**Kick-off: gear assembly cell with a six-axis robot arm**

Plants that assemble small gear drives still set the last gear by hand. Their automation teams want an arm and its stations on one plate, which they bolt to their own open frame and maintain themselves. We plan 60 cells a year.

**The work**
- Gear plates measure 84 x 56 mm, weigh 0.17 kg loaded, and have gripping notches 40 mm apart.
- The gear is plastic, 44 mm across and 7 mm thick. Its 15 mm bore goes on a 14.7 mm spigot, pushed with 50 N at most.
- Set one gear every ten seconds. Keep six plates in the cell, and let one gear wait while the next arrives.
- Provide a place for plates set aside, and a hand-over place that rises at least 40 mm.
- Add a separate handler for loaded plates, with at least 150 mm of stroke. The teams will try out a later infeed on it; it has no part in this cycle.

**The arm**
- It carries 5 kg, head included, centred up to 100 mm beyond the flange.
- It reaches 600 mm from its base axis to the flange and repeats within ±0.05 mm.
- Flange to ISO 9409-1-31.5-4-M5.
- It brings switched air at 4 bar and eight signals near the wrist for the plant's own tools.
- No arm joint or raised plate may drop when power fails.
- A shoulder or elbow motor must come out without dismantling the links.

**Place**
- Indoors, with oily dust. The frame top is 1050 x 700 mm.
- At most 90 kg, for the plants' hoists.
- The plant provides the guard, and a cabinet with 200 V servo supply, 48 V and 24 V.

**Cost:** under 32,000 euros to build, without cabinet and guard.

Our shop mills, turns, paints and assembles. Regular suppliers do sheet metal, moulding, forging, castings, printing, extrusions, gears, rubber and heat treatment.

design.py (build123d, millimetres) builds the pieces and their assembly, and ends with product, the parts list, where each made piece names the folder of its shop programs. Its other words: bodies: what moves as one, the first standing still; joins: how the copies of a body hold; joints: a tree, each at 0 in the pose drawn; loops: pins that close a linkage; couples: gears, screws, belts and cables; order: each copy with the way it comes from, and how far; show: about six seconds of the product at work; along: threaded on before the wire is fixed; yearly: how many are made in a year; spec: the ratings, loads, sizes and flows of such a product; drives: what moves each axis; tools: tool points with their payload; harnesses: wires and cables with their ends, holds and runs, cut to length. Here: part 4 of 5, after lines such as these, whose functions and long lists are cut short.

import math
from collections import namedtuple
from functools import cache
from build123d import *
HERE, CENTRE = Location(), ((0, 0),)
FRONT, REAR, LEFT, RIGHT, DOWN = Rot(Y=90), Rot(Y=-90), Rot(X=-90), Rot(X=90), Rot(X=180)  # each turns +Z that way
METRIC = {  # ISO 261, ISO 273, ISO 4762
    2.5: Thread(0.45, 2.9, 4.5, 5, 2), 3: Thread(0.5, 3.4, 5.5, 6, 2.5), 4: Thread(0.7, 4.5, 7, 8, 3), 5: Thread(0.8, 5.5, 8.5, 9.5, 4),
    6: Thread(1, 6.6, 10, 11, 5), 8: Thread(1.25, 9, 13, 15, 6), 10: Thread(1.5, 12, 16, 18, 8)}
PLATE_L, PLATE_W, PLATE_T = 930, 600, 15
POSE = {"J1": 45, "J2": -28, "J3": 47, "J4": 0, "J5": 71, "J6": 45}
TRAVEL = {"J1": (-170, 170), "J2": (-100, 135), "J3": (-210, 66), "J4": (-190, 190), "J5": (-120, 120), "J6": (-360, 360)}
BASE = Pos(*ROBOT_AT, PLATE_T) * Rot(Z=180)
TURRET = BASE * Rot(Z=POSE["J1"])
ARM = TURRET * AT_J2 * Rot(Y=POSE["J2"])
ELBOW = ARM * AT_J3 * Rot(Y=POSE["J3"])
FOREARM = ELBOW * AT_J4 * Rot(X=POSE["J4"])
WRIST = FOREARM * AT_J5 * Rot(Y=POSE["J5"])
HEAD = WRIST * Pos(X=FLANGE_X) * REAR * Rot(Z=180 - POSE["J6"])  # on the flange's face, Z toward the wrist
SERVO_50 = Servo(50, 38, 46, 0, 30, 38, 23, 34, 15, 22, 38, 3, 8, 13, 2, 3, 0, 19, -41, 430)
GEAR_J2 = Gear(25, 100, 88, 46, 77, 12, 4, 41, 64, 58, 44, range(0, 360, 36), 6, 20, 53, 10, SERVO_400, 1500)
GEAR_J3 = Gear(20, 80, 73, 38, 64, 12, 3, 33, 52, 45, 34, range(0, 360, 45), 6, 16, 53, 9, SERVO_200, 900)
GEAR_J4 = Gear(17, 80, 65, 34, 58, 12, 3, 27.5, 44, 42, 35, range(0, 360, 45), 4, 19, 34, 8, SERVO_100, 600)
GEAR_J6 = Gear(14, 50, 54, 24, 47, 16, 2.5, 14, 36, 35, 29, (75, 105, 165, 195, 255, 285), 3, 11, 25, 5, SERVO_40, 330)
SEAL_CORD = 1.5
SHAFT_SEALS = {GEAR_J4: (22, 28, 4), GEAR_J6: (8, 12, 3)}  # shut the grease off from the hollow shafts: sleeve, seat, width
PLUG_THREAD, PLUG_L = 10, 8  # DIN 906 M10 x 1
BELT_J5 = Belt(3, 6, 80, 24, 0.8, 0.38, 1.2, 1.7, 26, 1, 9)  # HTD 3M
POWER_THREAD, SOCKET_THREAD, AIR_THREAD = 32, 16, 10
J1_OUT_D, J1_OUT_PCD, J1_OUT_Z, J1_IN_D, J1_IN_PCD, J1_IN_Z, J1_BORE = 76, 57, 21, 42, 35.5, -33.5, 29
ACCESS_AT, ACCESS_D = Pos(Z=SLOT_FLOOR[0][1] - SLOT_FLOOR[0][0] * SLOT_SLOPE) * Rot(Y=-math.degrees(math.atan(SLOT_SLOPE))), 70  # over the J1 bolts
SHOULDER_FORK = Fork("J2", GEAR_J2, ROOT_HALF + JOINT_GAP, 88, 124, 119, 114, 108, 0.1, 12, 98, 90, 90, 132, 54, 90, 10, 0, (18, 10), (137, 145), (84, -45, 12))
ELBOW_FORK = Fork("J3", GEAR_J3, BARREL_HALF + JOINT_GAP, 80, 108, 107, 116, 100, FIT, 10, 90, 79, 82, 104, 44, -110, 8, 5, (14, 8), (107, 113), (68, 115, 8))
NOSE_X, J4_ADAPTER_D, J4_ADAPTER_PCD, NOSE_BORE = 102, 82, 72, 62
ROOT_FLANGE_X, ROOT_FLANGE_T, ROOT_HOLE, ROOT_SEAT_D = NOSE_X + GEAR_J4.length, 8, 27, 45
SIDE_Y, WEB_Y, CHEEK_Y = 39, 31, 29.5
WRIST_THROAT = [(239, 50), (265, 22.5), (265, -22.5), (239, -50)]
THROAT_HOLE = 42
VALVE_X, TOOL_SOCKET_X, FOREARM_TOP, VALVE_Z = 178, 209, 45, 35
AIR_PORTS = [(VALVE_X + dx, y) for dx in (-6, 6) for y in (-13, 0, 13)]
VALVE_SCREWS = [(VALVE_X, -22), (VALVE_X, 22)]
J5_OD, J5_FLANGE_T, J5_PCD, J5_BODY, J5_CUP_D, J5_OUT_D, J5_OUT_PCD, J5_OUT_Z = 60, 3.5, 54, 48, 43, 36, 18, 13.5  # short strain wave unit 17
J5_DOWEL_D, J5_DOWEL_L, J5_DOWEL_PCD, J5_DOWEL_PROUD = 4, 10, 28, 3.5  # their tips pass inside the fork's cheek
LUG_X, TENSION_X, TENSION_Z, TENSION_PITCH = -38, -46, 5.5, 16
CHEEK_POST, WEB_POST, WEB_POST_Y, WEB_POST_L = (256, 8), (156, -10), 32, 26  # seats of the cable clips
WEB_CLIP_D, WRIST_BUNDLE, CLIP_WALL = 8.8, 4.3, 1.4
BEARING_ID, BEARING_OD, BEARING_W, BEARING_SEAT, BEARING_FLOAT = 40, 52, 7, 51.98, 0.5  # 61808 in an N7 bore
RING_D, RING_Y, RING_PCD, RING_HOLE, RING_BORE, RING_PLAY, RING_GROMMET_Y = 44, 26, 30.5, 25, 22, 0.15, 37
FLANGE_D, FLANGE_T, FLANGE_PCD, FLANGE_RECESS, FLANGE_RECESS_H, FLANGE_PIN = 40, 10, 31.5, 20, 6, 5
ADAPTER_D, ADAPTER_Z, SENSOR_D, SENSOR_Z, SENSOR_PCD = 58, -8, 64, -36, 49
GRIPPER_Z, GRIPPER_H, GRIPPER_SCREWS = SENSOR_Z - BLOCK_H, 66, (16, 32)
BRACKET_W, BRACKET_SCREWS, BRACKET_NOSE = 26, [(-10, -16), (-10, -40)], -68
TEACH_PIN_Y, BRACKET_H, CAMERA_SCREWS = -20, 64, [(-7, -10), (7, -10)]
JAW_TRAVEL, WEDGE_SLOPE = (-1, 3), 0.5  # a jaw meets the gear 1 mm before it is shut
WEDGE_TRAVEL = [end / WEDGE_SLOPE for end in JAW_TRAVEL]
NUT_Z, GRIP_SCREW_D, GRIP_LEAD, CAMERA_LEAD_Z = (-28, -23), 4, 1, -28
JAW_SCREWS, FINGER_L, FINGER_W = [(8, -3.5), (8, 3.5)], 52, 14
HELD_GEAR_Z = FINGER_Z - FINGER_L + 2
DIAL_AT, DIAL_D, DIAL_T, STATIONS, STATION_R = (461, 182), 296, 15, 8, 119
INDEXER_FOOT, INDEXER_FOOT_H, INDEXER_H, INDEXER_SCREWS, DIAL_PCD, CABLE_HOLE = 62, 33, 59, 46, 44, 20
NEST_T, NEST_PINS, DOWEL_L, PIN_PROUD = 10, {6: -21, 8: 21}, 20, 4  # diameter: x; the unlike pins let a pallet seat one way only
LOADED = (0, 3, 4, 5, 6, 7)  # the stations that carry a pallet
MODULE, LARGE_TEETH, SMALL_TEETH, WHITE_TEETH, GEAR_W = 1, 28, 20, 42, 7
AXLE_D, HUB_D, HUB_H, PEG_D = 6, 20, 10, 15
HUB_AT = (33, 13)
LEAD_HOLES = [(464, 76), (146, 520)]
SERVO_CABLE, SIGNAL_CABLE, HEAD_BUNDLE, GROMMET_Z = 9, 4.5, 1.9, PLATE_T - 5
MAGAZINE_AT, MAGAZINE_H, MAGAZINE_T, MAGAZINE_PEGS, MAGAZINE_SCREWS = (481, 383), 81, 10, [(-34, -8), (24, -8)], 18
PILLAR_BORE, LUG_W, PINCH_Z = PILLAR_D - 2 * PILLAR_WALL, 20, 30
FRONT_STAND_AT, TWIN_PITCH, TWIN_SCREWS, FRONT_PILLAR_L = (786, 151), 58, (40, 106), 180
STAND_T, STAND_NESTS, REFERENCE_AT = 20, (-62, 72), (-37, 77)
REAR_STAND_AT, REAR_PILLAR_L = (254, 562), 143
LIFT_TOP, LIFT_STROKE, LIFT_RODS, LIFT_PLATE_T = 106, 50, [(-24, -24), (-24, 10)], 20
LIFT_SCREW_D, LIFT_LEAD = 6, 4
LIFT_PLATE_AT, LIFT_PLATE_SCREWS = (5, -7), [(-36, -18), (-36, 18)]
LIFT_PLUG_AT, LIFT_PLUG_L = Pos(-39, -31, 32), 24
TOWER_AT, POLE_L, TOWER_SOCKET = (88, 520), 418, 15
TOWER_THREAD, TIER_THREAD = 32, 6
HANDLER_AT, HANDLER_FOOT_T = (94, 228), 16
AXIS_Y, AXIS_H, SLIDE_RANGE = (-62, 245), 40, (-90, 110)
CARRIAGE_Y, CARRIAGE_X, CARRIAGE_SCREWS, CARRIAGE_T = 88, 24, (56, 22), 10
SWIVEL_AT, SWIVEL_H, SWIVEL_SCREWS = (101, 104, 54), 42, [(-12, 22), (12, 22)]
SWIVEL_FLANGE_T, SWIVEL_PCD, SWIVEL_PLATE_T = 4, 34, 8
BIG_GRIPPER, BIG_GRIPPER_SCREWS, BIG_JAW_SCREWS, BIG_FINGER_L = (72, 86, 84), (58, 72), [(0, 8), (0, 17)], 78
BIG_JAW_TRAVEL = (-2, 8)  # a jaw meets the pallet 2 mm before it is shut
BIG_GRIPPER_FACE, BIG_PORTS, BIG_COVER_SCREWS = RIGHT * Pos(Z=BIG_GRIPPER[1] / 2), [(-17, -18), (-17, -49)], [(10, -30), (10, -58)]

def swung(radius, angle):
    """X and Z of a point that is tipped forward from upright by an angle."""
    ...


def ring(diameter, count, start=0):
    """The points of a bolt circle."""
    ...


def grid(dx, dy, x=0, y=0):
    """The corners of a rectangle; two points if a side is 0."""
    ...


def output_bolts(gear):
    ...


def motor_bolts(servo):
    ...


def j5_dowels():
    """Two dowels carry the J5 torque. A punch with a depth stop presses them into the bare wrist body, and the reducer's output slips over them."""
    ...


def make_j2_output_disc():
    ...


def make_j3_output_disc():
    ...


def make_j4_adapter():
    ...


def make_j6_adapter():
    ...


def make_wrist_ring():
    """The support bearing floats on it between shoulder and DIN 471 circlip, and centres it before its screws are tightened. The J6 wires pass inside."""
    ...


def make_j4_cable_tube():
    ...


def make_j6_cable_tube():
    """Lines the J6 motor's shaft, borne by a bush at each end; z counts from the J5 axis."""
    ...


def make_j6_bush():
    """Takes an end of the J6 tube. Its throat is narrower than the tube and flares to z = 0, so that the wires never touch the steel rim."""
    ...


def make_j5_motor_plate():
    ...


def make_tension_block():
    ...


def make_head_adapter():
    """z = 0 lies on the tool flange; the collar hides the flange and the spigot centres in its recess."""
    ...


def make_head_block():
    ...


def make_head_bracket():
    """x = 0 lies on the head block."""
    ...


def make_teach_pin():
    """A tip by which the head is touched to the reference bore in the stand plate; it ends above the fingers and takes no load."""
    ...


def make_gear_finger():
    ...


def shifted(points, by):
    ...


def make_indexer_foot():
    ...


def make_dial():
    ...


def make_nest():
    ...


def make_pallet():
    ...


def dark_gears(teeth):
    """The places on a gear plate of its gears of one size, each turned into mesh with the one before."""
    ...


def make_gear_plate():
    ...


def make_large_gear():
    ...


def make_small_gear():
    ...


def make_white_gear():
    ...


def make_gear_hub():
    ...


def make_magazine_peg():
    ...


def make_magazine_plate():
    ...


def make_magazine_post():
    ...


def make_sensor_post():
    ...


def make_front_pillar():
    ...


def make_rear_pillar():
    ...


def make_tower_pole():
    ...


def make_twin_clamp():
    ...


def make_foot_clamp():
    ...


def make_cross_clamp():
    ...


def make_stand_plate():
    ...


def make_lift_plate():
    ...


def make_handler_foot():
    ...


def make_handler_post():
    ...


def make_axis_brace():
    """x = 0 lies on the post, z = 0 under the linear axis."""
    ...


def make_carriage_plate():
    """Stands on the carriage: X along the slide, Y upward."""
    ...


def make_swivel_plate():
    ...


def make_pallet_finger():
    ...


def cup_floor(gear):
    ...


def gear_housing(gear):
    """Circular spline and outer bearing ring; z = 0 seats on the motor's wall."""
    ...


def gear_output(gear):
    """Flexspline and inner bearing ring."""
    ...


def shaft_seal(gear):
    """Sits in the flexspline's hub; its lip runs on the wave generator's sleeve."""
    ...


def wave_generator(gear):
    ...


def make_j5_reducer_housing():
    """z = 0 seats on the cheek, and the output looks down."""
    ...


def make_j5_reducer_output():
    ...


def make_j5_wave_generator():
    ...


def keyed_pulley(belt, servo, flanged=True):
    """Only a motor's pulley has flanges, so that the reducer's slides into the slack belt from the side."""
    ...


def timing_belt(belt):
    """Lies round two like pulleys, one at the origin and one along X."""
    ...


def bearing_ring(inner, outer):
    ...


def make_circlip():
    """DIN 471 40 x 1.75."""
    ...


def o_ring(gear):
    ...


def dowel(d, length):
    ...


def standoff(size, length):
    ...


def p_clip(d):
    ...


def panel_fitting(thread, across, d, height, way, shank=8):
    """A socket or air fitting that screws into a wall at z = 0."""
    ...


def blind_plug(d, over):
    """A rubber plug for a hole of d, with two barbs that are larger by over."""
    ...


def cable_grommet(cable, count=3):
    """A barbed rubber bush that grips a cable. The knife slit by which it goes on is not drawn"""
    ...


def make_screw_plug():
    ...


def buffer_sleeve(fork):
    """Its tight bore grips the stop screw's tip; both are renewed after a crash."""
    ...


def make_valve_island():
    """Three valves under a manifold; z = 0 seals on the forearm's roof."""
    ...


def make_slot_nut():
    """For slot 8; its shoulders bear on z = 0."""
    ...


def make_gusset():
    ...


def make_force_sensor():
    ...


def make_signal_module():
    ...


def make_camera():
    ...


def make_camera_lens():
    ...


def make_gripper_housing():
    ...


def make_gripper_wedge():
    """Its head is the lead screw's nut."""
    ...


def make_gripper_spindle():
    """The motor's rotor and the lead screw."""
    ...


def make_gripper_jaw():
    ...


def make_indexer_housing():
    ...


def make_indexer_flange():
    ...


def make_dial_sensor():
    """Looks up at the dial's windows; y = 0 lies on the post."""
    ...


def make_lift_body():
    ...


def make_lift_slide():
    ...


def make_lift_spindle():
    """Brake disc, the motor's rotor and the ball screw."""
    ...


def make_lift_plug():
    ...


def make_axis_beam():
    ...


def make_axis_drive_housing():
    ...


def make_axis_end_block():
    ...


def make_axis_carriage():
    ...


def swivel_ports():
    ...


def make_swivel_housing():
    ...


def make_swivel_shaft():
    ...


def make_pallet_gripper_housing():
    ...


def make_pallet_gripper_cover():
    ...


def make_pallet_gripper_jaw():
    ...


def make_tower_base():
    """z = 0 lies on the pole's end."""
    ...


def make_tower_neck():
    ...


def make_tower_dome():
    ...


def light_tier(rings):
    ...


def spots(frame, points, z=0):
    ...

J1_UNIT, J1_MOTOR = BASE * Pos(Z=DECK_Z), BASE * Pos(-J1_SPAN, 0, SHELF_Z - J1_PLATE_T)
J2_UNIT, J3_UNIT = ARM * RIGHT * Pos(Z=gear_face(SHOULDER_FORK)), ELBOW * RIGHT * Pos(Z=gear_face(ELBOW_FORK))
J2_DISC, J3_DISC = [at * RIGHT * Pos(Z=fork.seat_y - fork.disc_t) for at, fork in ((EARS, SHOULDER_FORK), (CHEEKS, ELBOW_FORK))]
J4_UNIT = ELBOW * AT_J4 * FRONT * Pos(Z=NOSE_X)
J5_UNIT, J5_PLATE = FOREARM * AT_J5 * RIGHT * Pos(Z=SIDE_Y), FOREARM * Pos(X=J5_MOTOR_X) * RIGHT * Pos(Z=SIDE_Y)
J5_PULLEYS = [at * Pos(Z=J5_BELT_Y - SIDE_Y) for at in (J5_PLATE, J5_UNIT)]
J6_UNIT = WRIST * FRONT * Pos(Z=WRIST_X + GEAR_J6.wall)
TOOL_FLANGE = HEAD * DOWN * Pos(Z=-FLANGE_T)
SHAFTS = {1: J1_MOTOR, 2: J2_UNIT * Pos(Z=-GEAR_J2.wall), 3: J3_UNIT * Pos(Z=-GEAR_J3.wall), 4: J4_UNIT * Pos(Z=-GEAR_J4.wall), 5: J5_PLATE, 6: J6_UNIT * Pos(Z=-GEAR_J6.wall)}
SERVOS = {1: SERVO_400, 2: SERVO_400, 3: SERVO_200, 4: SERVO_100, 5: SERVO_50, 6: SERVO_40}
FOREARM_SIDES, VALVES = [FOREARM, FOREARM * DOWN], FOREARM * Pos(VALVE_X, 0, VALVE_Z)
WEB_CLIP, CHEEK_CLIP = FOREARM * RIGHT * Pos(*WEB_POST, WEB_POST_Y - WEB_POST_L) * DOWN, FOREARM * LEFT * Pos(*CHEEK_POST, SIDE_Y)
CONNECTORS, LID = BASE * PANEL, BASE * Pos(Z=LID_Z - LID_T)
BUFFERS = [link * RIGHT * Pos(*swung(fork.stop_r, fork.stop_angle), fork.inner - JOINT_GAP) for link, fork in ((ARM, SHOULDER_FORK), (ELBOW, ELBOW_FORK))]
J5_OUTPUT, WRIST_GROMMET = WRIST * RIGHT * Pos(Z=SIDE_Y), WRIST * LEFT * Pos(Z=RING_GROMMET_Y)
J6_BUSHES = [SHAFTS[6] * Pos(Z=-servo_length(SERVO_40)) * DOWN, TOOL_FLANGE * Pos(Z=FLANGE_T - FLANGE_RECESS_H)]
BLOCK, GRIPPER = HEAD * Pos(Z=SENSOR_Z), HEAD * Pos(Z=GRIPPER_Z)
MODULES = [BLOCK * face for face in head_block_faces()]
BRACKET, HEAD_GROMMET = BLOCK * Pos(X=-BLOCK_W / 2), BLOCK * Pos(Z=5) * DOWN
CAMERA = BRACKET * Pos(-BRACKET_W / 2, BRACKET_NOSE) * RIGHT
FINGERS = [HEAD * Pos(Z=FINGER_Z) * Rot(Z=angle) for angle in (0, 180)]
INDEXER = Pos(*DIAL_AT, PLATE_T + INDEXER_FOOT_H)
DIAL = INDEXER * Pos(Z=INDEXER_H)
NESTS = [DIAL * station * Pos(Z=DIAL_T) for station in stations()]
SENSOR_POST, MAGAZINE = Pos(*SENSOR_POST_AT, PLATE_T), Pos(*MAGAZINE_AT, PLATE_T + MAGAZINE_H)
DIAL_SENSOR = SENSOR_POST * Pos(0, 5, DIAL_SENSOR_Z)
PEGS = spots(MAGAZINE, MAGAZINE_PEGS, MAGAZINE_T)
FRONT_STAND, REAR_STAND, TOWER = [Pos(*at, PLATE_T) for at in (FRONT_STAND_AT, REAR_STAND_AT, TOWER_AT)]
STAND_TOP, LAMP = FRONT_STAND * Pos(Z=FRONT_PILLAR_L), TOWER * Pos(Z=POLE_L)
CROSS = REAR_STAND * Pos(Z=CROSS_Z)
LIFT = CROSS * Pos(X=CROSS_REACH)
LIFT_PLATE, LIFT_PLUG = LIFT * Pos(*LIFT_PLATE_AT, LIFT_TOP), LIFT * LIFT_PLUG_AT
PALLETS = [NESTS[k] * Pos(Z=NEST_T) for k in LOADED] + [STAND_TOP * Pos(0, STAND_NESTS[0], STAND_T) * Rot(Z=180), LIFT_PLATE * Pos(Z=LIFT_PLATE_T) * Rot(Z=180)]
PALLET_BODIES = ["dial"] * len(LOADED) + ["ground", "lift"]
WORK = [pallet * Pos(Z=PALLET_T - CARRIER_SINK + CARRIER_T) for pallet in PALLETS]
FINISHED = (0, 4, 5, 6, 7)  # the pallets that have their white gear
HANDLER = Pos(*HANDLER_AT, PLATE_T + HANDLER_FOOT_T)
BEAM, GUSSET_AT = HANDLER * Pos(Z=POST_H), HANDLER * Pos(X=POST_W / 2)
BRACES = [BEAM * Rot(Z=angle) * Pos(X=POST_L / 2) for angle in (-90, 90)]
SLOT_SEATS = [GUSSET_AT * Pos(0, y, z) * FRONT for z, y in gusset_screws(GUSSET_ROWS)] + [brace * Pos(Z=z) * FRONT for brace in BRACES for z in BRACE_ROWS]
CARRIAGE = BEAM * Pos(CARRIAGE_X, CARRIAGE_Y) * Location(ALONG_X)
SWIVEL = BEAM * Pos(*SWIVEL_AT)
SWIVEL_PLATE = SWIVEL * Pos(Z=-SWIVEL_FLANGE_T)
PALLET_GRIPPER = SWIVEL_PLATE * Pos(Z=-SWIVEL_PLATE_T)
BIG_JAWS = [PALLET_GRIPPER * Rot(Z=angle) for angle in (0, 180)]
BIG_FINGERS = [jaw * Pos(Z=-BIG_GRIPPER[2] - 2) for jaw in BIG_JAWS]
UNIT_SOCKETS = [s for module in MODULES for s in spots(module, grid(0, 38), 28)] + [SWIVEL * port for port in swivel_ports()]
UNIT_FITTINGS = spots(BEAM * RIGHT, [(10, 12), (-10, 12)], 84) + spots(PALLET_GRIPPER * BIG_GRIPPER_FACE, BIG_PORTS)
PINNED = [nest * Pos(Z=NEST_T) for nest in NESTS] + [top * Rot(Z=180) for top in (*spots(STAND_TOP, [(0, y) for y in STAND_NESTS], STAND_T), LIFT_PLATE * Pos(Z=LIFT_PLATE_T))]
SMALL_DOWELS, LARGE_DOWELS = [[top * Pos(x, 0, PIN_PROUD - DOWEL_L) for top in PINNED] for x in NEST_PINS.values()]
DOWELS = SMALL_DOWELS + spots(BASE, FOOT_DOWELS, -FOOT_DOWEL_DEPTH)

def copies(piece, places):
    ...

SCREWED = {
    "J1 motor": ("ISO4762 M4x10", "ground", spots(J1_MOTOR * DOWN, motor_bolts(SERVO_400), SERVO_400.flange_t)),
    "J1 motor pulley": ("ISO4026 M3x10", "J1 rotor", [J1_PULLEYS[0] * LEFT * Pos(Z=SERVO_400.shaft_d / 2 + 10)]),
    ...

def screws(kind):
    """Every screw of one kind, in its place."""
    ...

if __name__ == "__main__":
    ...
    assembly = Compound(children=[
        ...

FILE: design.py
        FOREARM * FRONT * Pos(Z=NOSE_X) * gear_output(GEAR_J4),  # J4 flexspline-1
        J4_UNIT * wave_generator(GEAR_J4),  # J4 wave generator-1
        FOREARM * FRONT * Pos(Z=NOSE_X) * shaft_seal(GEAR_J4),  # J4 shaft seal-1
        J4_UNIT * Pos(Z=0.6) * o_ring(GEAR_J4),  # J4 O-ring-1
        J6_UNIT * gear_housing(GEAR_J6),  # J6 reducer housing-1
        TOOL_FLANGE * Pos(Z=-GEAR_J6.length) * gear_output(GEAR_J6),  # J6 flexspline-1
        J6_UNIT * wave_generator(GEAR_J6),  # J6 wave generator-1
        TOOL_FLANGE * Pos(Z=-GEAR_J6.length) * shaft_seal(GEAR_J6),  # J6 shaft seal-1
        J6_UNIT * Pos(Z=0.6) * o_ring(GEAR_J6),  # J6 O-ring-1
        J2_DISC * make_j2_output_disc(),  # J2 output disc-1
        J3_DISC * make_j3_output_disc(),  # J3 output disc-1
        *copies(make_screw_plug(), [J2_DISC * Pos(Z=SHOULDER_FORK.disc_t), J3_DISC * Pos(Z=ELBOW_FORK.disc_t)]),  # Screw plug
        BUFFERS[0] * buffer_sleeve(SHOULDER_FORK),  # J2 buffer-1
        BUFFERS[1] * buffer_sleeve(ELBOW_FORK),  # J3 buffer-1
        SHAFTS[4] * make_j4_adapter(),  # J4 adapter-1
        FOREARM * FRONT * Pos(Z=ROOT_FLANGE_X) * make_j4_cable_tube(),  # J4 cable tube-1
        SHAFTS[6] * make_j6_adapter(),  # J6 adapter-1
        J5_UNIT * make_j5_reducer_housing(),  # J5 reducer housing-1
        J5_OUTPUT * make_j5_reducer_output(),  # J5 flexspline-1
        *copies(dowel(J5_DOWEL_D, J5_DOWEL_L), spots(J5_OUTPUT, j5_dowels(), J5_DOWEL_PROUD - J5_DOWEL_L - J5_OUT_Z)),  # Wrist dowel
        J5_UNIT * make_j5_wave_generator(),  # J5 wave generator-1
        J5_PLATE * make_j5_motor_plate(),  # J5 motor plate-1
        J5_PLATE * Pos(X=TENSION_X) * make_tension_block(),  # Tension block-1
        J5_PULLEYS[0] * timing_belt(BELT_J5),  # J5 belt-1
        WRIST * LEFT * Pos(Z=RING_Y) * make_wrist_ring(),  # Wrist ring-1
        WRIST * LEFT * Pos(Z=SIDE_Y - BEARING_W) * bearing_ring(BEARING_ID, 45.9),  # Wrist bearing inner ring-1
        WRIST * LEFT * Pos(Z=SIDE_Y - BEARING_W) * bearing_ring(46.1, BEARING_OD),  # Wrist bearing outer ring-1
        WRIST * LEFT * Pos(Z=SIDE_Y + BEARING_FLOAT) * make_circlip(),  # Circlip-1
        VALVES * make_valve_island(),  # Valve island-1
        FOREARM * FRONT * Pos(Z=WRIST_THROAT[1][0]) * blind_plug(THROAT_HOLE, 2),  # Throat plug-1
        FOREARM * RIGHT * Pos(*WEB_POST, WEB_POST_Y) * DOWN * standoff(3, WEB_POST_L),  # Web cable post-1
        WEB_CLIP * p_clip(WEB_CLIP_D),  # Web clip-1
        CHEEK_CLIP * p_clip(WRIST_BUNDLE),  # Cheek clip-1
        WRIST_GROMMET * cable_grommet(WRIST_BUNDLE, 1),  # Wrist grommet-1
        WRIST * FRONT * make_j6_cable_tube(),  # J6 cable tube-1
        *copies(make_j6_bush(), J6_BUSHES),  # J6 bush
        J5_PULLEYS[0] * keyed_pulley(BELT_J5, SERVO_50),  # J5 pulley-1
        J5_PULLEYS[1] * keyed_pulley(BELT_J5, SERVO_50, flanged=False),  # J5 reducer pulley-1
        *copies(panel_fitting(5, 8, 8, 14, 4, 4), spots(FOREARM, AIR_PORTS, FOREARM_TOP)),  # Air fitting
        HEAD * make_head_adapter(),  # Head adapter-1
        HEAD * Pos(FLANGE_PCD / 2, 0, -7) * dowel(FLANGE_PIN, 12),  # Flange dowel-1
        BLOCK * make_force_sensor(),  # Force sensor-1
        BLOCK * make_head_block(),  # Head block-1
        BRACKET * make_head_bracket(),  # Head bracket-1
        BRACKET * Pos(-BRACKET_W / 2, TEACH_PIN_Y, -BRACKET_H) * DOWN * make_teach_pin(),  # Teach pin-1
        CAMERA * make_camera(),  # Camera-1
        CAMERA * make_camera_lens(),  # Camera lens-1
        GRIPPER * make_gripper_housing(),  # Gripper housing-1
        GRIPPER * make_gripper_spindle(),  # Gripper spindle-1
        GRIPPER * make_gripper_wedge(),  # Gripper wedge-1
        *copies(make_gripper_jaw(), [GRIPPER, GRIPPER * Rot(Z=180)]),  # Gripper jaw
        *copies(make_gear_finger(), FINGERS),  # Gear finger
        *copies(make_signal_module(), MODULES),  # Signal module
        *copies(panel_fitting(SOCKET_THREAD, 19, 19, 13, 10), UNIT_SOCKETS),  # Unit socket
        *copies(panel_fitting(AIR_THREAD, 12, 12, 9, 6), UNIT_FITTINGS),  # Unit fitting
        Pos(*DIAL_AT, PLATE_T) * make_indexer_foot(),  # Indexer foot-1
        INDEXER * make_indexer_housing(),  # Indexer housing-1
        INDEXER * make_indexer_flange(),  # Indexer flange-1
        DIAL * make_dial(),  # Dial-1
        SENSOR_POST * make_sensor_post(),  # Sensor post-1
        DIAL_SENSOR * make_dial_sensor(),  # Dial sensor-1
        Pos(*MAGAZINE_AT, PLATE_T) * make_magazine_post(),  # Magazine post-1
        MAGAZINE * make_magazine_plate(),  # Magazine plate-1
        *copies(cable_grommet(SERVO_CABLE), [Pos(*at, GROMMET_Z) * DOWN for at in (DIAL_AT, HANDLER_AT)]),  # Large grommet
        *copies(cable_grommet(SIGNAL_CABLE), [Pos(*at, GROMMET_Z) * DOWN for at in (TOWER_AT, *LEAD_HOLES)]),  # Small grommet
        HEAD_GROMMET * cable_grommet(HEAD_BUNDLE),  # Head grommet-1
        *copies(make_magazine_peg(), PEGS),  # Magazine peg
        *copies(make_nest(), NESTS),  # Nest
        *copies(dowel(min(NEST_PINS), DOWEL_L), DOWELS),  # Dowel
        *copies(dowel(max(NEST_PINS), DOWEL_L), LARGE_DOWELS),  # Large dowel
        *copies(make_pallet(), PALLETS),  # Pallet
        *copies(make_gear_plate(), WORK),  # Gear plate
        *copies(make_large_gear(), [work * at for work in WORK for at in dark_gears(LARGE_TEETH)]),  # Large gear
        *copies(make_small_gear(), [work * at for work in WORK for at in dark_gears(SMALL_TEETH)]),  # Small gear
        *copies(make_gear_hub(), [work * Pos(*HUB_AT) for work in WORK]),  # Gear hub
        *copies(make_white_gear(), [WORK[k] * Pos(*HUB_AT, HUB_H) for k in FINISHED] + [PEGS[0] * Pos(Z=HUB_H), HEAD * Pos(Z=HELD_GEAR_Z)]),  # White gear
        *copies(make_twin_clamp(), [FRONT_STAND, STAND_TOP * DOWN]),  # Twin clamp
        *copies(make_front_pillar(), spots(FRONT_STAND, grid(0, TWIN_PITCH))),  # Front pillar
        *copies(make_foot_clamp(), [REAR_STAND, TOWER]),  # Foot clamp
        STAND_TOP * make_stand_plate(),  # Stand plate-1
        REAR_STAND * make_rear_pillar(),  # Rear pillar-1
        CROSS * make_cross_clamp(),  # Cross clamp-1
        LIFT * make_lift_body(),  # Lift body-1
        LIFT * make_lift_slide(),  # Lift slide-1
        LIFT * Pos(*LIFT_RODS[1]) * make_lift_spindle(),  # Lift spindle-1
        LIFT_PLUG * make_lift_plug(),  # Lift plug-1
        LIFT_PLATE * make_lift_plate(),  # Lift plate-1
        TOWER * make_tower_pole(),  # Tower pole-1
        LAMP * make_tower_base(),  # Tower base-1
        LAMP * make_tower_neck(),  # Tower neck-1
        LAMP * make_tower_dome(),  # Tower dome-1
        LAMP * Pos(Z=26) * light_tier(3),  # Amber tier-1
        LAMP * Pos(Z=56) * light_tier(3),  # Green tier-1
        LAMP * Pos(Z=86) * light_tier(8),  # White tier-1
        HANDLER * make_handler_foot(),  # Handler foot-1
        HANDLER * make_handler_post(),  # Handler post-1
        GUSSET_AT * make_gusset(),  # Gusset-1
        BEAM * make_axis_beam(),  # Axis beam-1
        BEAM * make_axis_drive_housing(),  # Axis drive housing-1
        BEAM * make_axis_end_block(),  # Axis end block-1
        CARRIAGE * make_axis_carriage(),  # Axis carriage-1
        CARRIAGE * make_carriage_plate(),  # Carriage plate-1
        SWIVEL * make_swivel_housing(),  # Swivel housing-1
        SWIVEL * make_swivel_shaft(),  # Swivel shaft-1
        SWIVEL_PLATE * make_swivel_plate(),  # Swivel plate-1
        PALLET_GRIPPER * make_pallet_gripper_housing(),  # Pallet gripper housing-1
        PALLET_GRIPPER * make_pallet_gripper_cover(),  # Pallet gripper cover-1
        *copies(blind_plug(PILLAR_BORE, 0.6), [STAND_TOP * Pos(0, TWIN_PITCH / 2, STAND_T), REAR_STAND * Pos(Z=REAR_PILLAR_L)]),  # Stand plug
        *copies(make_axis_brace(), BRACES),  # Axis brace
        *copies(make_slot_nut(), [at * Pos(Z=-4) for at in SLOT_SEATS]),  # Slot nut
        *copies(make_pallet_gripper_jaw(), BIG_JAWS),  # Pallet gripper jaw
        *copies(make_pallet_finger(), BIG_FINGERS),  # Pallet finger
        *screws("ISO10642 M3x8"),  # Countersunk screw M3x8
        *screws("ISO4026 M3x5"),  # Set screw M3x5
        *screws("ISO4026 M3x10"),  # Set screw M3x10
        *screws("ISO4026 M5x12"),  # Set screw M5x12
        *screws("ISO4762 M2.5x12"),  # Cap screw M2.5x12
        *screws("ISO4762 M2.5x25"),  # Cap screw M2.5x25
        *screws("ISO4762 M3x6"),  # Cap screw M3x6
        *screws("ISO4762 M3x8"),  # Cap screw M3x8
        *screws("ISO4762 M3x10"),  # Cap screw M3x10
        *screws("ISO4762 M3x12"),  # Cap screw M3x12
        *screws("ISO4762 M3x16"),  # Cap screw M3x16
        *screws("ISO4762 M3x30"),  # Cap screw M3x30
        *screws("ISO4762 M3x35"),  # Cap screw M3x35
        *screws("ISO4762 M3x40"),  # Cap screw M3x40
        *screws("ISO4762 M4x6"),  # Cap screw M4x6
        *screws("ISO4762 M4x8"),  # Cap screw M4x8
        *screws("ISO4762 M4x10"),  # Cap screw M4x10
        *screws("ISO4762 M4x12"),  # Cap screw M4x12
        *screws("ISO4762 M4x14"),  # Cap screw M4x14
        *screws("ISO4762 M4x16"),  # Cap screw M4x16
        *screws("ISO4762 M4x20"),  # Cap screw M4x20
        *screws("ISO4762 M4x30"),  # Cap screw M4x30
        *screws("ISO4762 M4x35"),  # Cap screw M4x35
        *screws("ISO4762 M4x50"),  # Cap screw M4x50
        *screws("ISO4762 M5x8"),  # Cap screw M5x8
        *screws("ISO4762 M5x10"),  # Cap screw M5x10
        *screws("ISO4762 M5x12"),  # Cap screw M5x12
        *screws("ISO4762 M5x16"),  # Cap screw M5x16
        *screws("ISO4762 M5x20"),  # Cap screw M5x20
        *screws("ISO4762 M5x25"),  # Cap screw M5x25
        *screws("ISO4762 M5x50"),  # Cap screw M5x50
        *screws("ISO4762 M6x12"),  # Cap screw M6x12
        *screws("ISO4762 M6x16"),  # Cap screw M6x16
        *screws("ISO4762 M6x18"),  # Cap screw M6x18
        *screws("ISO4762 M6x20"),  # Cap screw M6x20
        *screws("ISO4762 M6x25"),  # Cap screw M6x25
        *screws("ISO4762 M8x25"),  # Cap screw M8x25
        *screws("ISO4762 M8x30"),  # Cap screw M8x30
        *screws("ISO4762 M10x20"),  # Cap screw M10x20
        *screws("ISO4762 M10x25"),  # Cap screw M10x25
        *screws("ISO7380 M3x6"),  # Button screw M3x6
        *screws("ISO7380 M3x8"),  # Button screw M3x8
        *screws("ISO7380 M4x10"),  # Button screw M4x10
    ])


# ================================================================ pieces
def xyz(vector):
    return [round(v, 3) + 0 for v in vector]


def point(frame, x=0, y=0, z=0):
    return xyz((frame * Pos(x, y, z)).position)


def way(frame):
    return [round(v, 6) + 0 for v in frame.z_axis.direction]


def numbered(piece, first, last):
    return [f"{piece}-{k}" for k in range(first, last + 1)]


def singles(*pieces):
    return [f"{piece}-1" for piece in pieces]


def screw_piece(kind):
    standard, size = kind.split()
    return {"ISO4762": "Cap", "ISO7380": "Button", "ISO10642": "Countersunk", "ISO4026": "Set"}[standard] + f" screw {size}"


def screw_copies(joint):
    kind, _, places = SCREWED[joint]
    before = sum(len(SCREWED[name][2]) for name in list(SCREWED)[:list(SCREWED).index(joint)] if SCREWED[name][0] == kind)
    return numbered(screw_piece(kind), before + 1, before + len(places))


def threads(d, z0, z1, points=CENTRE, at=HERE, male=False, pitch=None):
    pitch = pitch or {POWER_THREAD: 1.5, SOCKET_THREAD: 1.5, AIR_THREAD: 1}.get(d) or METRIC[d].pitch
    return [{"male": male, "d": d, "pitch": pitch, "from": point(at, x, y, z0), "to": point(at, x, y, z1)} for x, y in points]


def made(material, finish, *names, **more):
    return {name: {"folder": name.lower().replace(" ", "_"), "material": material, "finish": finish, **more} for name in names}


def bought(name, material, finish, grams, tapped_holes=(), **more):
    return {"bought": name, "material": material, "finish": finish, "grams": grams, **({"threads": tapped_holes} if tapped_holes else {}), **more}


def motor(k):
    return singles(f"J{k} motor stator", f"J{k} motor rotor", f"J{k} brake", f"J{k} encoder")


def motor_case(k):
    return [name for name in motor(k) if "rotor" not in name]


def reducer(k):
    return singles(f"J{k} reducer housing", f"J{k} flexspline", f"J{k} wave generator") + singles(f"J{k} shaft seal") * (GEARS.get(k) in SHAFT_SEALS)


def servo_pieces(k):
    s = SERVOS[k]
    name = f"AC servo motor 200 V {s.watts} W{', hollow shaft,' if s.bore else ''} with 24 V spring brake and 17 bit absolute encoder"
    shaft_end = threads(s.end_screw, s.shaft_l, s.shaft_l - 2 * s.end_screw - 2) if s.end_screw else ()
    return {f"J{k} motor stator": bought(name, "steel", "black paint", round(0.53 * s.grams), () if s.flange_t else threads(s.screw, 0, -7, motor_bolts(s))),
            f"J{k} motor rotor": bought(name, "steel", "bright steel", round(0.2 * s.grams), shaft_end),
            f"J{k} brake": bought(name, "steel", "grey steel", round(0.22 * s.grams)),
            f"J{k} encoder": bought(name, "PBT", "#a02020 plastic", round(0.05 * s.grams))}


def reducer_pieces(k, kind, ratio, grams, output_threads, input_threads=(), shares=(0.64, 0.22, 0.14)):
    housing, output, generator = [round(share * grams) for share in shares]
    name = f"strain wave reducer, {kind}, {ratio} to 1, with sealed crossed roller bearing"
    return {f"J{k} reducer housing": bought(name, "alloy steel", BLUE if k == 6 else "grey steel", housing),
            f"J{k} flexspline": bought(name, "alloy steel", "bright steel", output, output_threads),
            f"J{k} wave generator": bought(name, "alloy steel", "bright steel", generator, input_threads),
            **({f"J{k} shaft seal": bought(name, "rubber", "black rubber", 1)} if GEARS.get(k) in SHAFT_SEALS else {})}


BLUE, DARK, SILVER, PALE = "#005aa6 paint", "#3a3a3c paint", "aluminium", "#c8c8c8 paint"
WROUGHT = "aluminium 6061-T6"
GEARS = {2: GEAR_J2, 3: GEAR_J3, 4: GEAR_J4, 6: GEAR_J6}
GRIPPER_UNIT = "servo parallel gripper 36, 24 V 6 W, with lead screw and wedge hook, 4 mm a jaw"
BIG_GRIPPER_UNIT = "servo parallel gripper 86, 24 V 40 W with spring brake, jaws linked by rack and pinion, 10 mm a jaw"
INDEXER_UNIT = "servo rotary indexing unit 68, 48 V 100 W, 50 to 1, with encoder"
LIFT_UNIT = "guided ball screw actuator, stroke 50, servo motor 24 V 20 W with spring brake and CAN drive"
AXIS_UNIT = "servo linear axis 40 x 200, 48 V 200 W, with drive housing and an inside flat cable to its carriage"
SWIVEL_UNIT = "servo swivel unit 54, hollow shaft with slip ring, 24 V 60 W"
TOWER_UNIT = "LED signal tower light 50, three colours, 24 V 4 W"
BEARING_UNIT = "deep groove ball bearing 61808-2RS, 40 x 52 x 7"
PIECES = {
    **made("aluminium A356", BLUE, "Base", "Connector housing", "Turret", "Upper arm", "Elbow housing", "Forearm", "Wrist body"),
    **made("PA12", BLUE, "Shoulder cover", "Elbow cover", "Forearm cover"),
    **made(WROUGHT, BLUE, "Cell plate", "Dial", "Sensor post", "Magazine post", "Magazine plate", "Magazine peg", "J6 adapter"),
    **made(WROUGHT, DARK, "Head block", "Head bracket", "Gear finger", "Indexer foot", "Twin clamp", "Foot clamp", "Cross clamp", "Stand plate", "Lift plate",
           "Handler foot", "Axis brace", "Carriage plate", "Swivel plate", "Pallet finger", "Teach pin"),
    **made(WROUGHT, SILVER, "J4 adapter", "J5 motor plate", "Tension block", "Head adapter", "Nest", "Pallet"),
    **made("aluminium 6063-T6", SILVER, "Handler post"),
    **made("steel C45", "blackened steel", "J2 output disc", "J3 output disc", "Wrist ring"),
    **made("stainless steel 303", "stainless steel", "Tool flange"),
    **made("stainless steel 304", "stainless steel", "Front pillar", "Rear pillar", "Tower pole", "J6 cable tube"),
    **made("mild steel S235", "zinc steel", "Bottom cover", "J1 motor plate"),
    **made("acetal (POM)", "white plastic", "J1 cable tube", "J4 cable tube", "J6 bush"),
    **made("felt", "#003c70 felt", "Shoulder felt", "Elbow felt"),
    **made("rubber NBR", "black rubber", "Housing gasket"),
    **made("FR4", "green", "Encoder board"),
    "Gear plate": bought("workpiece, die-cast plate with six axles", "aluminium", SILVER, 58, prop=True),
    "Gear hub": bought("workpiece, turned hub 20 x 19", "aluminium", SILVER, 12, prop=True),
    "Large gear": bought("workpiece, sintered spur gear, module 1, 28 teeth", "steel", "blackened steel", 24),
    "Small gear": bought("workpiece, sintered spur gear, module 1, 20 teeth", "steel", "blackened steel", 14),
    "White gear": bought("workpiece, moulded spur gear, module 1, 42 teeth", "POM", "white plastic", 12),
    **{name: entry for k in SERVOS for name, entry in servo_pieces(k).items()},
    **reducer_pieces(1, "hollow unit 25", 80, 2050, threads(4, J1_OUT_Z, J1_OUT_Z - 8, ring(J1_OUT_PCD, 12, 15)), threads(3, J1_IN_Z, J1_IN_Z + 5, ring(J1_IN_PCD, 6))),
    **reducer_pieces(5, "short unit 17", 80, 260, threads(3, -J5_OUT_Z, 6.5 - J5_OUT_Z, ring(J5_OUT_PCD, 8)), shares=(0.48, 0.32, 0.2)),
    **{name: entry for k, g in GEARS.items()
       for name, entry in reducer_pieces(k, f"{'high-torque' if k < 4 else 'cup' if k == 4 else 'short'} unit {g.size}", g.ratio, g.grams,
                                         threads(g.out_screw, g.length, cup_floor(g) + 1, output_bolts(g))).items()},
    **{f"J{k} O-ring": {"bought": f"ORING {g.seal}x{SEAL_CORD}"} for k, g in GEARS.items()},
    **{screw_piece(kind): {"bought": kind} for kind, _, _ in SCREWED.values()},
    "Button screw M3x8": {"bought": "ISO7380 M3x8", "finish": BLUE},
    "Dowel": {"bought": "ISO2338 6x20"},
    "Large dowel": {"bought": "ISO2338 8x20"},
    "Wrist dowel": {"bought": "ISO2338 4x10"},
    "Flange dowel": {"bought": "ISO2338 5x12"},
    "J1 belt": bought("timing belt round-tooth 5 mm, 9 wide, endless, 300 long, 60 teeth", "rubber", "black rubber", 10, flexible=True),
    "J5 belt": bought("timing belt round-tooth 3 mm, 6 wide, endless, 240 long, 80 teeth", "rubber", "black rubber", 3, flexible=True),
    "J1 motor pulley": bought("timing pulley HTD 5M, 32 teeth, bore 14, keyway", "aluminium", SILVER, 65, threads(3, 7, 22, at=LEFT)),
    "J1 reducer pulley": bought("timing pulley HTD 5M, 32 teeth, no flanges, bore 29, pilot 42, six holes", "aluminium", SILVER, 45),
    "J5 pulley": bought("timing pulley HTD 3M, 24 teeth, bore 8, keyway", "aluminium", SILVER, 8, threads(3, 4, 10, at=LEFT)),
    "J5 reducer pulley": bought("timing pulley HTD 3M, 24 teeth, no flanges, bore 8, keyway", "aluminium", SILVER, 7, threads(3, 4, 10, at=LEFT)),
    "Wrist bearing inner ring": bought(BEARING_UNIT, "bearing steel", "ground steel", 15),
    "Wrist bearing outer ring": bought(BEARING_UNIT, "bearing steel", "ground steel", 17),
    "Circlip": bought("shaft circlip DIN 471 40 x 1.75, groove 37.5 x 1.85", "spring steel", "blackened steel", 6, flexible=True),
    "Base cable post": bought("male-female hexagon standoff M4 x 50 + 4", "brass", "brass", 18, threads(4, 0, -4, male=True)),
    "Web cable post": bought("male-female hexagon standoff M3 x 26 + 4", "brass", "brass", 6, threads(3, 0, -4, male=True) + threads(3, WEB_POST_L, WEB_POST_L - 6)),
    "Web clip": bought("nylon P-clip for a bundle of 9", "PA66", "white plastic", 1),
    "Cheek clip": bought("nylon P-clip for a bundle of 4", "PA66", "white plastic", 1),
    "Power socket": bought("circular panel connector M32, 37 pins, 300 V, 7 A, insert clips out to the rear", "zinc", BLUE, 70, threads(POWER_THREAD, 0, -8, male=True)),
    "Data socket": bought("circular panel connector M16, 14 pins, male, keyed, 60 V, 3 A, insert clips out to the rear", "zinc", BLUE, 18, threads(SOCKET_THREAD, 0, -8, male=True)),
    "Signal socket": bought("circular panel connector M16, 24 pins, female, 60 V, 3 A, insert clips out to the rear", "zinc", BLUE, 18, threads(SOCKET_THREAD, 0, -8, male=True)),
    "Air inlet": bought("bulkhead push-in pneumatic fitting M10 x 1, 4 mm tube", "brass", BLUE, 16, threads(AIR_THREAD, 0, -8, male=True)),
    "Vent": bought("breather vent plug M16 x 1.5", "brass", BLUE, 20, threads(SOCKET_THREAD, 0, -8, male=True)),
    "Air fitting": bought("push-in pneumatic fitting M5, 4 mm tube, inner hexagon", "brass", BLUE, 3, threads(5, 0, -4, male=True)),
    "Unit socket": bought("circular panel connector M16, 8 pins", "brass", "nickel", 18, threads(SOCKET_THREAD, 0, -8, male=True)),
    "Unit fitting": bought("sensor socket M10 x 1, 4 pins", "brass", "nickel", 9, threads(AIR_THREAD, 0, -8, male=True)),
    "Stop buffer": bought("urethane stop buffer 12 x 3 with M4 stud", "polyurethane", BLUE, 2, threads(4, 0, -5, male=True)),
    "J2 buffer": bought("urethane buffer sleeve 18 x 10 for a 10 mm pin, 90 Shore A", "urethane rubber", "#d8a020 rubber", 2),
    "J3 buffer": bought("urethane buffer sleeve 14 x 8 for an 8 mm pin, 90 Shore A", "urethane rubber", "#d8a020 rubber", 1),
    "Screw plug": bought("screw plug DIN 906 M10 x 1, hexagon socket", "steel", "zinc steel", 3, threads(PLUG_THREAD, 0, -PLUG_L, male=True)),
    "Battery pack": bought("lithium encoder battery 3.6 V 2.6 Ah in a box, with protection and lead", "ABS", "black plastic", 30),
    "Valve island": bought("valve island, three 5/2 double solenoid valves, 24 V 0.5 W, with face gasket", "aluminium", "grey plastic", 95, threads(3, 0, -7, VALVE_SCREWS, Pos(X=-VALVE_X))),
    "Throat plug": bought("barbed blanking plug for a hole of 42", "rubber", BLUE, 5),
    "Turret plug": bought("barbed blanking plug for a hole of 70", "rubber", BLUE, 9),
    "Stand plug": bought("barbed blanking plug for a hole of 24", "rubber", PALE, 2),
    "Large grommet": bought("slit strain relief grommet for a cable of 9, hole 20", "rubber", "black rubber", 3),
    "Small grommet": bought("slit strain relief grommet for a cable of 4.5, hole 10.5", "rubber", "black rubber", 1),
    "Head grommet": bought("slit strain relief grommet for a bundle of 2, hole 10", "rubber", "black rubber", 1),
    "Wrist grommet": bought("slit strain relief grommet for a bundle of 4.5, hole 22", "rubber", "black rubber", 1),
    "Force sensor": bought("force and torque sensor 64 x 28", "aluminium", SILVER, 220, threads(4, 0, 8, ring(SENSOR_PCD + 6, 4, 45))),
    "Signal module": bought("signal distributor module, two M16 ports", "PBT", DARK, 70, threads(SOCKET_THREAD, 28, 18, grid(0, 38))),
    "Camera": bought("miniature vision sensor 54 x 26 x 10", "aluminium", PALE, 30),
    "Camera lens": bought("miniature vision sensor 54 x 26 x 10", "glass", DARK, 1),
    "Gripper housing": bought(GRIPPER_UNIT, "aluminium", SILVER, 130),
    "Gripper spindle": bought(GRIPPER_UNIT, "steel", "bright steel", 14),
    "Gripper wedge": bought(GRIPPER_UNIT, "steel", "bright steel", 11),
    "Gripper jaw": bought(GRIPPER_UNIT, "steel", "blackened steel", 24, threads(3, -GRIPPER_H - 2, -GRIPPER_H + 4, JAW_SCREWS)),
    "Indexer housing": bought(INDEXER_UNIT, "aluminium", SILVER, 850, threads(5, 0, 10, grid(INDEXER_SCREWS, INDEXER_SCREWS))),
    "Indexer flange": bought(INDEXER_UNIT, "steel", "bright steel", 300, threads(4, INDEXER_H + 2, INDEXER_H - 5, ring(DIAL_PCD, 6))),
    "Dial sensor": bought("inductive block sensor, 4 mm on all metals (factor 1), 24 V PNP with M8 socket", "zinc", "white paint", 25, threads(5, 0, 8, at=LEFT)),
    "Lift body": bought(LIFT_UNIT, "aluminium", SILVER, 600, threads(8, 0, 7, at=LIFT_PLUG_AT, pitch=1)),
    "Lift spindle": bought(LIFT_UNIT, "steel", "bright steel", 60),

    "Lift slide": bought(LIFT_UNIT, "steel", "bright steel", 380, threads(5, LIFT_TOP, LIFT_TOP - 9, shifted(LIFT_PLATE_SCREWS, LIFT_PLATE_AT))),
    "Lift plug": bought("screened plug M8, 4 pins, 30 V, 4 A, wired in place", "PBT", "black plastic", 5, threads(8, 0, 6, male=True, pitch=1)),
    "Axis beam": bought(AXIS_UNIT, "aluminium", "#909094 paint", 1000),
    "Axis drive housing": bought(AXIS_UNIT, "aluminium", "#e4e4e4 paint", 1400),
    "Axis end block": bought(AXIS_UNIT, "aluminium", DARK, 160, threads(AIR_THREAD, 84, 75, [(10, 12), (-10, 12)], RIGHT)),
    "Axis carriage": bought(AXIS_UNIT, "steel", "bright steel", 250, threads(5, 0, -10, grid(*CARRIAGE_SCREWS, 0, AXIS_H / 2))),
    "Swivel housing": bought(SWIVEL_UNIT, "aluminium", DARK, 650, [t for port in swivel_ports() for t in threads(SOCKET_THREAD, 0, -9, at=port)]
                             + threads(6, 0, -12, SWIVEL_SCREWS, Rot(Z=-90) * RIGHT * Pos(Z=SWIVEL_AT[0] - CARRIAGE_X - CARRIAGE_T))),
    "Swivel shaft": bought(SWIVEL_UNIT, "steel", "bright steel", 280, threads(4, -SWIVEL_FLANGE_T, 4, ring(SWIVEL_PCD, 4, 45))),
    "Pallet gripper housing": bought(BIG_GRIPPER_UNIT, "aluminium", "#dcdcdc paint", 950,
                                     threads(AIR_THREAD, 0, -9, BIG_PORTS, BIG_GRIPPER_FACE) + threads(3, 0, -8, BIG_COVER_SCREWS, BIG_GRIPPER_FACE)),
    "Pallet gripper cover": bought(BIG_GRIPPER_UNIT, "aluminium", DARK, 12),
    "Pallet gripper jaw": bought(BIG_GRIPPER_UNIT, "steel", "bright steel", 140, threads(4, -BIG_GRIPPER[2] - 2, 6 - BIG_GRIPPER[2], BIG_JAW_SCREWS)),
    "Gusset": bought("die-cast angle bracket 68 x 76 for profile, slot 8", "aluminium", DARK, 250),
    "Slot nut": bought("T-slot nut for profile, slot 8, M6, steel", "steel", "zinc steel", 8, threads(6, 1, -6)),
    "Tower base": bought(TOWER_UNIT, "aluminium", "black paint", 80, threads(5, 15, 31, at=Pos(Z=-7) * LEFT) + threads(TOWER_THREAD, 3, 9, male=True)),
    "Tower neck": bought(TOWER_UNIT, "aluminium", "chrome", 50, threads(TOWER_THREAD, 3, 9) + threads(TOWER_THREAD, 30, 26) + threads(TIER_THREAD, 26, 21)),
    "Tower dome": bought(TOWER_UNIT, "PC", "clear", 60, threads(TOWER_THREAD, 30, 26, male=True)),
    "Amber tier": bought(TOWER_UNIT, "PC", "#b08a40 plastic", 15, threads(TIER_THREAD, 0, -5, male=True) + threads(TIER_THREAD, 30, 25)),
    "Green tier": bought(TOWER_UNIT, "PC", "#70e070 plastic", 15, threads(TIER_THREAD, 0, -5, male=True) + threads(TIER_THREAD, 30, 25)),
    "White tier": bought(TOWER_UNIT, "PC", "#b0b4bc plastic", 35, threads(TIER_THREAD, 0, -5, male=True)),
}

# ================================================================ bodies, joins and joints
DIAL_PINS, STAND_PINS, LIFT_PINS = [numbered("Dowel", *span) + numbered("Large dowel", *span) for span in ((1, STATIONS), (STATIONS + 1, STATIONS + 2), (len(PINNED), len(PINNED)))]
FOOT_PINS = numbered("Dowel", len(PINNED) + 1, len(DOWELS))
BODIES = {
    "ground": singles("Cell plate"),
    "turret": singles("Turret", "Turret plug", "J1 flexspline", "J1 cable tube", "J2 flexspline", "J2 output disc", "Screw plug") + numbered("Shoulder cover", 1, 2),
    "upper arm": singles("Upper arm", "J2 reducer housing", "J2 O-ring", "J2 buffer", "J3 flexspline", "J3 output disc") + ["Screw plug-2"] + motor_case(2)
    + numbered("Elbow cover", 1, 2) + numbered("Shoulder felt", 1, 2),
    "elbow": singles("Elbow housing", "J3 reducer housing", "J3 O-ring", "J3 buffer", "J4 adapter", "J4 reducer housing", "J4 O-ring") + motor_case(3) + motor_case(4) + numbered("Elbow felt", 1, 2),
    "forearm": singles("Forearm", "J4 flexspline", "J4 shaft seal", "J4 cable tube", "J5 reducer housing", "J5 motor plate", "Tension block", "J5 belt", "Wrist bearing outer ring", "Valve island",
                       "Throat plug", "Web cable post", "Web clip", "Cheek clip") + motor_case(5) + numbered("Forearm cover", 1, 2) + numbered("Air fitting", 1, 6) + ["Signal socket-2"],
    "wrist": singles("Wrist body", "J5 flexspline", "Wrist ring", "Wrist bearing inner ring", "Circlip", "J6 adapter", "J6 reducer housing", "J6 O-ring",
                     "J6 cable tube", "J6 bush", "Wrist grommet") + numbered("Wrist dowel", 1, 2) + motor_case(6),
    "head": singles("Tool flange", "J6 shaft seal", "J6 flexspline", "Head adapter", "Flange dowel", "Force sensor", "Head block", "Head bracket", "Teach pin", "Camera", "Camera lens",
                    "Head grommet", "Gripper housing") + numbered("Signal module", 1, 2) + numbered("Unit socket", 1, 4) + ["J6 bush-2", "White gear-7"],
    "grip spindle": singles("Gripper spindle"),
    "wedge": singles("Gripper wedge"),
    "right jaw": ["Gripper jaw-1", "Gear finger-1"],
    "left jaw": ["Gripper jaw-2", "Gear finger-2"],
    "J1 rotor": singles("J1 motor rotor", "J1 motor pulley"),
    "J1 input": singles("J1 wave generator", "J1 reducer pulley"),
    "J5 rotor": ["J5 motor rotor-1", "J5 pulley-1"],
    "J5 input": singles("J5 wave generator", "J5 reducer pulley"),
    **{f"J{k} rotor": singles(f"J{k} motor rotor", f"J{k} wave generator") for k in GEARS},
    "dial": singles("Dial", "Indexer flange") + numbered("Nest", 1, STATIONS) + DIAL_PINS,
    "lift": singles("Lift slide", "Lift plate") + LIFT_PINS,
    "lift spindle": singles("Lift spindle"),
    "carriage": singles("Axis carriage", "Carriage plate", "Swivel housing") + numbered("Unit socket", 5, 6),
    "swivel": singles("Swivel shaft", "Swivel plate", "Pallet gripper housing", "Pallet gripper cover") + numbered("Unit fitting", 3, 4),
    "rear jaw": ["Pallet gripper jaw-1", "Pallet finger-1"],
    "front jaw": ["Pallet gripper jaw-2", "Pallet finger-2"],
}
for screwed_joint, (_, carrier_body, _) in SCREWED.items():
    BODIES[carrier_body] += screw_copies(screwed_joint)

GROMMETS = numbered("Large grommet", 1, 2) + numbered("Small grommet", 1, 3)
DOWEL_HOSTS = {"Dial-1": DIAL_PINS, "Stand plate-1": STAND_PINS, "Lift plate-1": LIFT_PINS, "Cell plate-1": FOOT_PINS, "Wrist body-1": numbered("Wrist dowel", 1, 2)}
JOINS = [
    *[[pin, host, "press"] for host, pins in DOWEL_HOSTS.items() for pin in pins],
    *[[*singles(a, b), "press"] for a, b in (("J1 cable tube", "Turret"), ("J4 cable tube", "Forearm"), ("Throat plug", "Forearm"), ("Stand plug", "Stand plate"),
                                             ("Wrist bearing outer ring", "Forearm"), ("Flange dowel", "Head adapter"), ("J6 bush", "J6 encoder"), ("Wrist grommet", "Wrist ring"),
                                             ("Teach pin", "Head bracket"), ("Turret plug", "Turret"), ("Head grommet", "Force sensor"))],
    ["Stand plug-2", "Rear pillar-1", "press"],
    *[[grommet, "Cell plate-1", "press"] for grommet in GROMMETS],
    *[[f"Magazine peg-{k}", "Magazine plate-1", "press"] for k in (1, 2)],
    *[[f"{felt}-{k}", link, "glue"] for felt, link in (("Shoulder felt", "Upper arm-1"), ("Elbow felt", "Elbow housing-1")) for k in (1, 2)],
    *[[f"Twin clamp-{i}", f"Front pillar-{k}", "clamp"] for i in (1, 2) for k in (1, 2)],
    ["Foot clamp-1", "Rear pillar-1", "clamp"], ["Cross clamp-1", "Rear pillar-1", "clamp"], ["Foot clamp-2", "Tower pole-1", "clamp"],
    ["J6 bush-2", "Tool flange-1", "press"],
    *[[f"J{k} buffer-1", *screw_copies(f"J{k} stop"), "press"] for k in (2, 3)],
    *[[*singles(f"J{k} wave generator", f"J{k} motor rotor"), "glue"] for k in (4, 6)],
    ["White gear-6", "Magazine peg-1", "rests"],
]
PALLET_HOSTS = [f"Nest-{k + 1}" for k in LOADED] + singles("Stand plate", "Lift plate")


def pallet_load(k):
    """What lies on what, from a pallet's nest upward."""
    plate, hub = f"Gear plate-{k + 1}", f"Gear hub-{k + 1}"
    gears = numbered("Large gear", 2 * k + 1, 2 * k + 2) + numbered("Small gear", 3 * k + 1, 3 * k + 3)
    white = [(f"White gear-{FINISHED.index(k) + 1}", hub)] if k in FINISHED else []
    return [(f"Pallet-{k + 1}", PALLET_HOSTS[k]), (plate, f"Pallet-{k + 1}"), *[(gear, plate) for gear in (*gears, hub)], *white]


for number, carrier_body in enumerate(PALLET_BODIES):
    BODIES[carrier_body] += [upper for upper, _ in pallet_load(number)]
    JOINS += [[upper, lower, "rests"] for upper, lower in pallet_load(number)]


def joint(name, kind, on, moves, frame, travel=None):
    return {"name": name, "type": kind, "on": on, "moves": moves, "at": point(frame), "axis": way(frame), **({"range": list(travel)} if travel else {})}


CHAIN = ["ground", "turret", "upper arm", "elbow", "forearm", "wrist", "head"]
AXES = [J1_UNIT, J2_DISC * DOWN, J3_DISC * DOWN, J4_UNIT, J5_UNIT * DOWN, J6_UNIT]
JOINTS = [
    *[joint(name, "hinge", CHAIN[k], CHAIN[k + 1], AXES[k], [end - POSE[name] for end in TRAVEL[name]]) for k, name in enumerate(POSE)],
    *[joint(f"J{k} rotor", "hinge", on, f"J{k} rotor", SHAFTS[k]) for k, on in enumerate(("ground", "upper arm", "elbow", "elbow", "forearm", "wrist"), 1)],
    joint("J1 input", "hinge", "ground", "J1 input", J1_UNIT),
    joint("J5 input", "hinge", "forearm", "J5 input", J5_UNIT),
    joint("grip", "slide", "head", "wedge", GRIPPER * Pos(Z=-25), WEDGE_TRAVEL),
    joint("grip spindle", "hinge", "head", "grip spindle", GRIPPER * Pos(Z=-11)),
    *[joint(jaw, "slide", "head", jaw, finger * Pos(Z=8) * FRONT, JAW_TRAVEL) for jaw, finger in zip(("right jaw", "left jaw"), FINGERS)],
    joint("dial", "hinge", "ground", "dial", DIAL),
    joint("lift", "slide", "ground", "lift", LIFT * Pos(*LIFT_RODS[1], 50), (0, LIFT_STROKE)),
    joint("lift spindle", "hinge", "ground", "lift spindle", LIFT * Pos(*LIFT_RODS[1])),
    joint("slide", "slide", "ground", "carriage", CARRIAGE * Pos(Y=AXIS_H / 2) * FRONT, SLIDE_RANGE),
    joint("swivel", "hinge", "carriage", "swivel", SWIVEL, (-90, 90)),
    *[joint(jaw, "slide", "swivel", jaw, finger * Pos(Z=10) * LEFT, BIG_JAW_TRAVEL) for jaw, finger in zip(("rear jaw", "front jaw"), BIG_FINGERS)],
]
COUPLES = [
    *[{"follows": f"J{k} rotor", "drive": f"J{k}", "ratio": -g.ratio, "between": singles(f"J{k} wave generator", f"J{k} flexspline"), "unit": True} for k, g in GEARS.items()],
    *[{"follows": f"J{k} input", "drive": f"J{k}", "ratio": -80, "between": singles(f"J{k} wave generator", f"J{k} flexspline"), "unit": True} for k in (1, 5)],
    {"follows": "J1 rotor", "drive": "J1 input", "between": singles("J1 motor pulley", "J1 reducer pulley"), "belt": "J1 belt-1"},
    {"follows": "J5 rotor", "drive": "J5 input", "between": singles("J5 pulley", "J5 reducer pulley"), "belt": "J5 belt-1"},
    {"follows": "grip spindle", "drive": "grip", "ratio": -360 / GRIP_LEAD, "between": singles("Gripper spindle", "Gripper wedge"), "unit": True},
    {"follows": "lift spindle", "drive": "lift", "ratio": -360 / LIFT_LEAD, "between": singles("Lift spindle", "Lift slide"), "unit": True},
]
# Rated and peak N m, degrees a second. Each torque is the lower of the reducer's rating and of motor x ratio x 0.75.
RATINGS = {1: (63, 137, 328), 2: (87, 204, 300), 3: (38, 96, 375), 4: (18, 43, 375), 5: (9.5, 28, 375), 6: (3.7, 12, 600)}
DRIVES = [
    *[{"joint": f"J{k}", "by": motor(k)[:2], "rated": rated, "peak": peak, "speed": speed, "brake": True} for k, (rated, peak, speed) in RATINGS.items()],
    {"joint": "grip", "by": singles("Gripper housing", "Gripper wedge"), "rated": 60, "peak": 90, "speed": 40},
    {"joint": "dial", "by": singles("Indexer housing", "Indexer flange"), "rated": 5.4, "peak": 16, "speed": 180},
    {"joint": "lift", "by": singles("Lift body", "Lift slide"), "rated": 30, "peak": 90, "speed": 200, "brake": True},
    {"joint": "slide", "by": singles("Axis beam", "Axis carriage"), "rated": 100, "peak": 250, "speed": 1000},
    {"joint": "swivel", "by": singles("Swivel housing", "Swivel shaft"), "rated": 1.2, "peak": 3, "speed": 180},
    *[{"joint": jaw, "by": ["Pallet gripper housing-1", f"Pallet gripper jaw-{k}"], "rated": 100, "peak": 200, "speed": 80, "brake": True} for k, jaw in ((1, "rear jaw"), (2, "front jaw"))],
]


# ================================================================ order of assembly
def put(names, frame=HERE, travel=80):
    """Pieces that come down the Z of a place."""
    return [{"put": [names] if isinstance(names, str) else names, "from": way(frame), "travel": travel}]


def put_each(piece, places, first=1, travel=20):
    return [step for k, place in enumerate(places, first) for step in put(f"{piece}-{k}", place, travel)]


def fasten(*joints, more=8):
    steps = []
    for name in joints:
        kind, _, places = SCREWED[name]
        for direction in dict.fromkeys(tuple(way(place)) for place in places):
            alike = [copy for copy, place in zip(screw_copies(name), places) if tuple(way(place)) == direction]
            steps.append({"put": alike, "from": list(direction), "travel": float(kind.split("x")[1]) + more})
    return steps


def aside(name, steps, frame=HERE, travel=80):
    """A group that is built on the bench and then put in."""
    return [{"group": name, "steps": steps}] + put(f"@{name}", frame, travel)


def led_in(name, frame, *moves):
    """A piece that takes several straight moves, listed from its place outward."""
    return [{"put": [name], "path": [xyz((frame * Pos(*move)).position - frame.position) for move in moves]}]


def fork_drive(k, fork, unit):
    x, y = swung(fork.stop_r, fork.stop_angle)
    return (led_in(f"J{k} buffer-1", unit, (0, 0, 0.5), (-x, -y, 0), (0, 0, 80)) + led_in(*screw_copies(f"J{k} stop"), unit, (0, 0, -32), (-x, -y, 0), (0, 0, -130))
            + put(motor(k), unit * DOWN, 170) + fasten(f"J{k} motor", more=110) + put(f"J{k} O-ring-1", unit) + put(reducer(k), unit, 90) + fasten(f"J{k} shaft", f"J{k} reducer")
            + put(f"J{k} output disc-1", unit, 30) + fasten(f"J{k} output", f"J{k} disc") + put(f"Screw plug-{k - 1}", unit, 20))


def adapter_drive(k, unit):
    return put(f"J{k} adapter-1") + put(motor(k), unit * DOWN) + fasten(f"J{k} motor") + put(f"J{k} O-ring-1", unit) + put(reducer(k), unit)


BASE_STEPS = (
    put("Base-1")
    + [{"group": "J1 motor", "steps": put("J1 motor plate-1") + put(motor(1), DOWN) + fasten("J1 motor") + put("J1 motor pulley-1") + fasten("J1 motor pulley")},
       {"put": ["@J1 motor"], "path": [[0, 0, -3], [200, 0, 0]]}]
    + fasten("J1 motor plate") + put("Base cable post-1", DOWN, 20)
    + [{"put": ["J1 belt-1"], "in_place": "wound"}]
    + aside("J1 reducer", put(reducer(1)) + put("J1 reducer pulley-1", DOWN) + fasten("J1 reducer pulley")) + fasten("J1 reducer")
    + put_each("Stop buffer", [BASE * LEFT, BASE * RIGHT])
    + put("Battery pack-1", CONNECTORS) + fasten("battery")
    + aside("turret", put("Turret-1") + put("J1 cable tube-1", DOWN), travel=100) + fasten("turret") + put("Turret plug-1", TURRET * ACCESS_AT, 200))
LINK_STEPS = (
    aside("upper arm", put("Upper arm-1") + put_each("Shoulder felt", [ARM * LEFT, ARM * RIGHT]), ARM, 180) + fork_drive(2, SHOULDER_FORK, J2_UNIT)
    + aside("elbow", put("Elbow housing-1") + put_each("Elbow felt", [ELBOW * LEFT, ELBOW * RIGHT]), ARM, 180) + fork_drive(3, ELBOW_FORK, J3_UNIT)
    + aside("J4 drive", adapter_drive(4, J4_UNIT) + fasten("J4 reducer"), J4_UNIT) + fasten("J4 adapter")
    + aside("forearm", put("Forearm-1") + put("J4 cable tube-1", J4_UNIT * DOWN), J4_UNIT, 110) + fasten("forearm") + put("Throat plug-1", J4_UNIT, 100)
    + put("Valve island-1", FOREARM * LEFT) + fasten("valve island") + put(numbered("Air fitting", 1, 6), FOREARM, 20)
    + put("Web cable post-1", FOREARM * LEFT, 90) + put(singles("Web clip", "Cheek clip"), FOREARM * LEFT, 60) + fasten("cable clips", more=50))
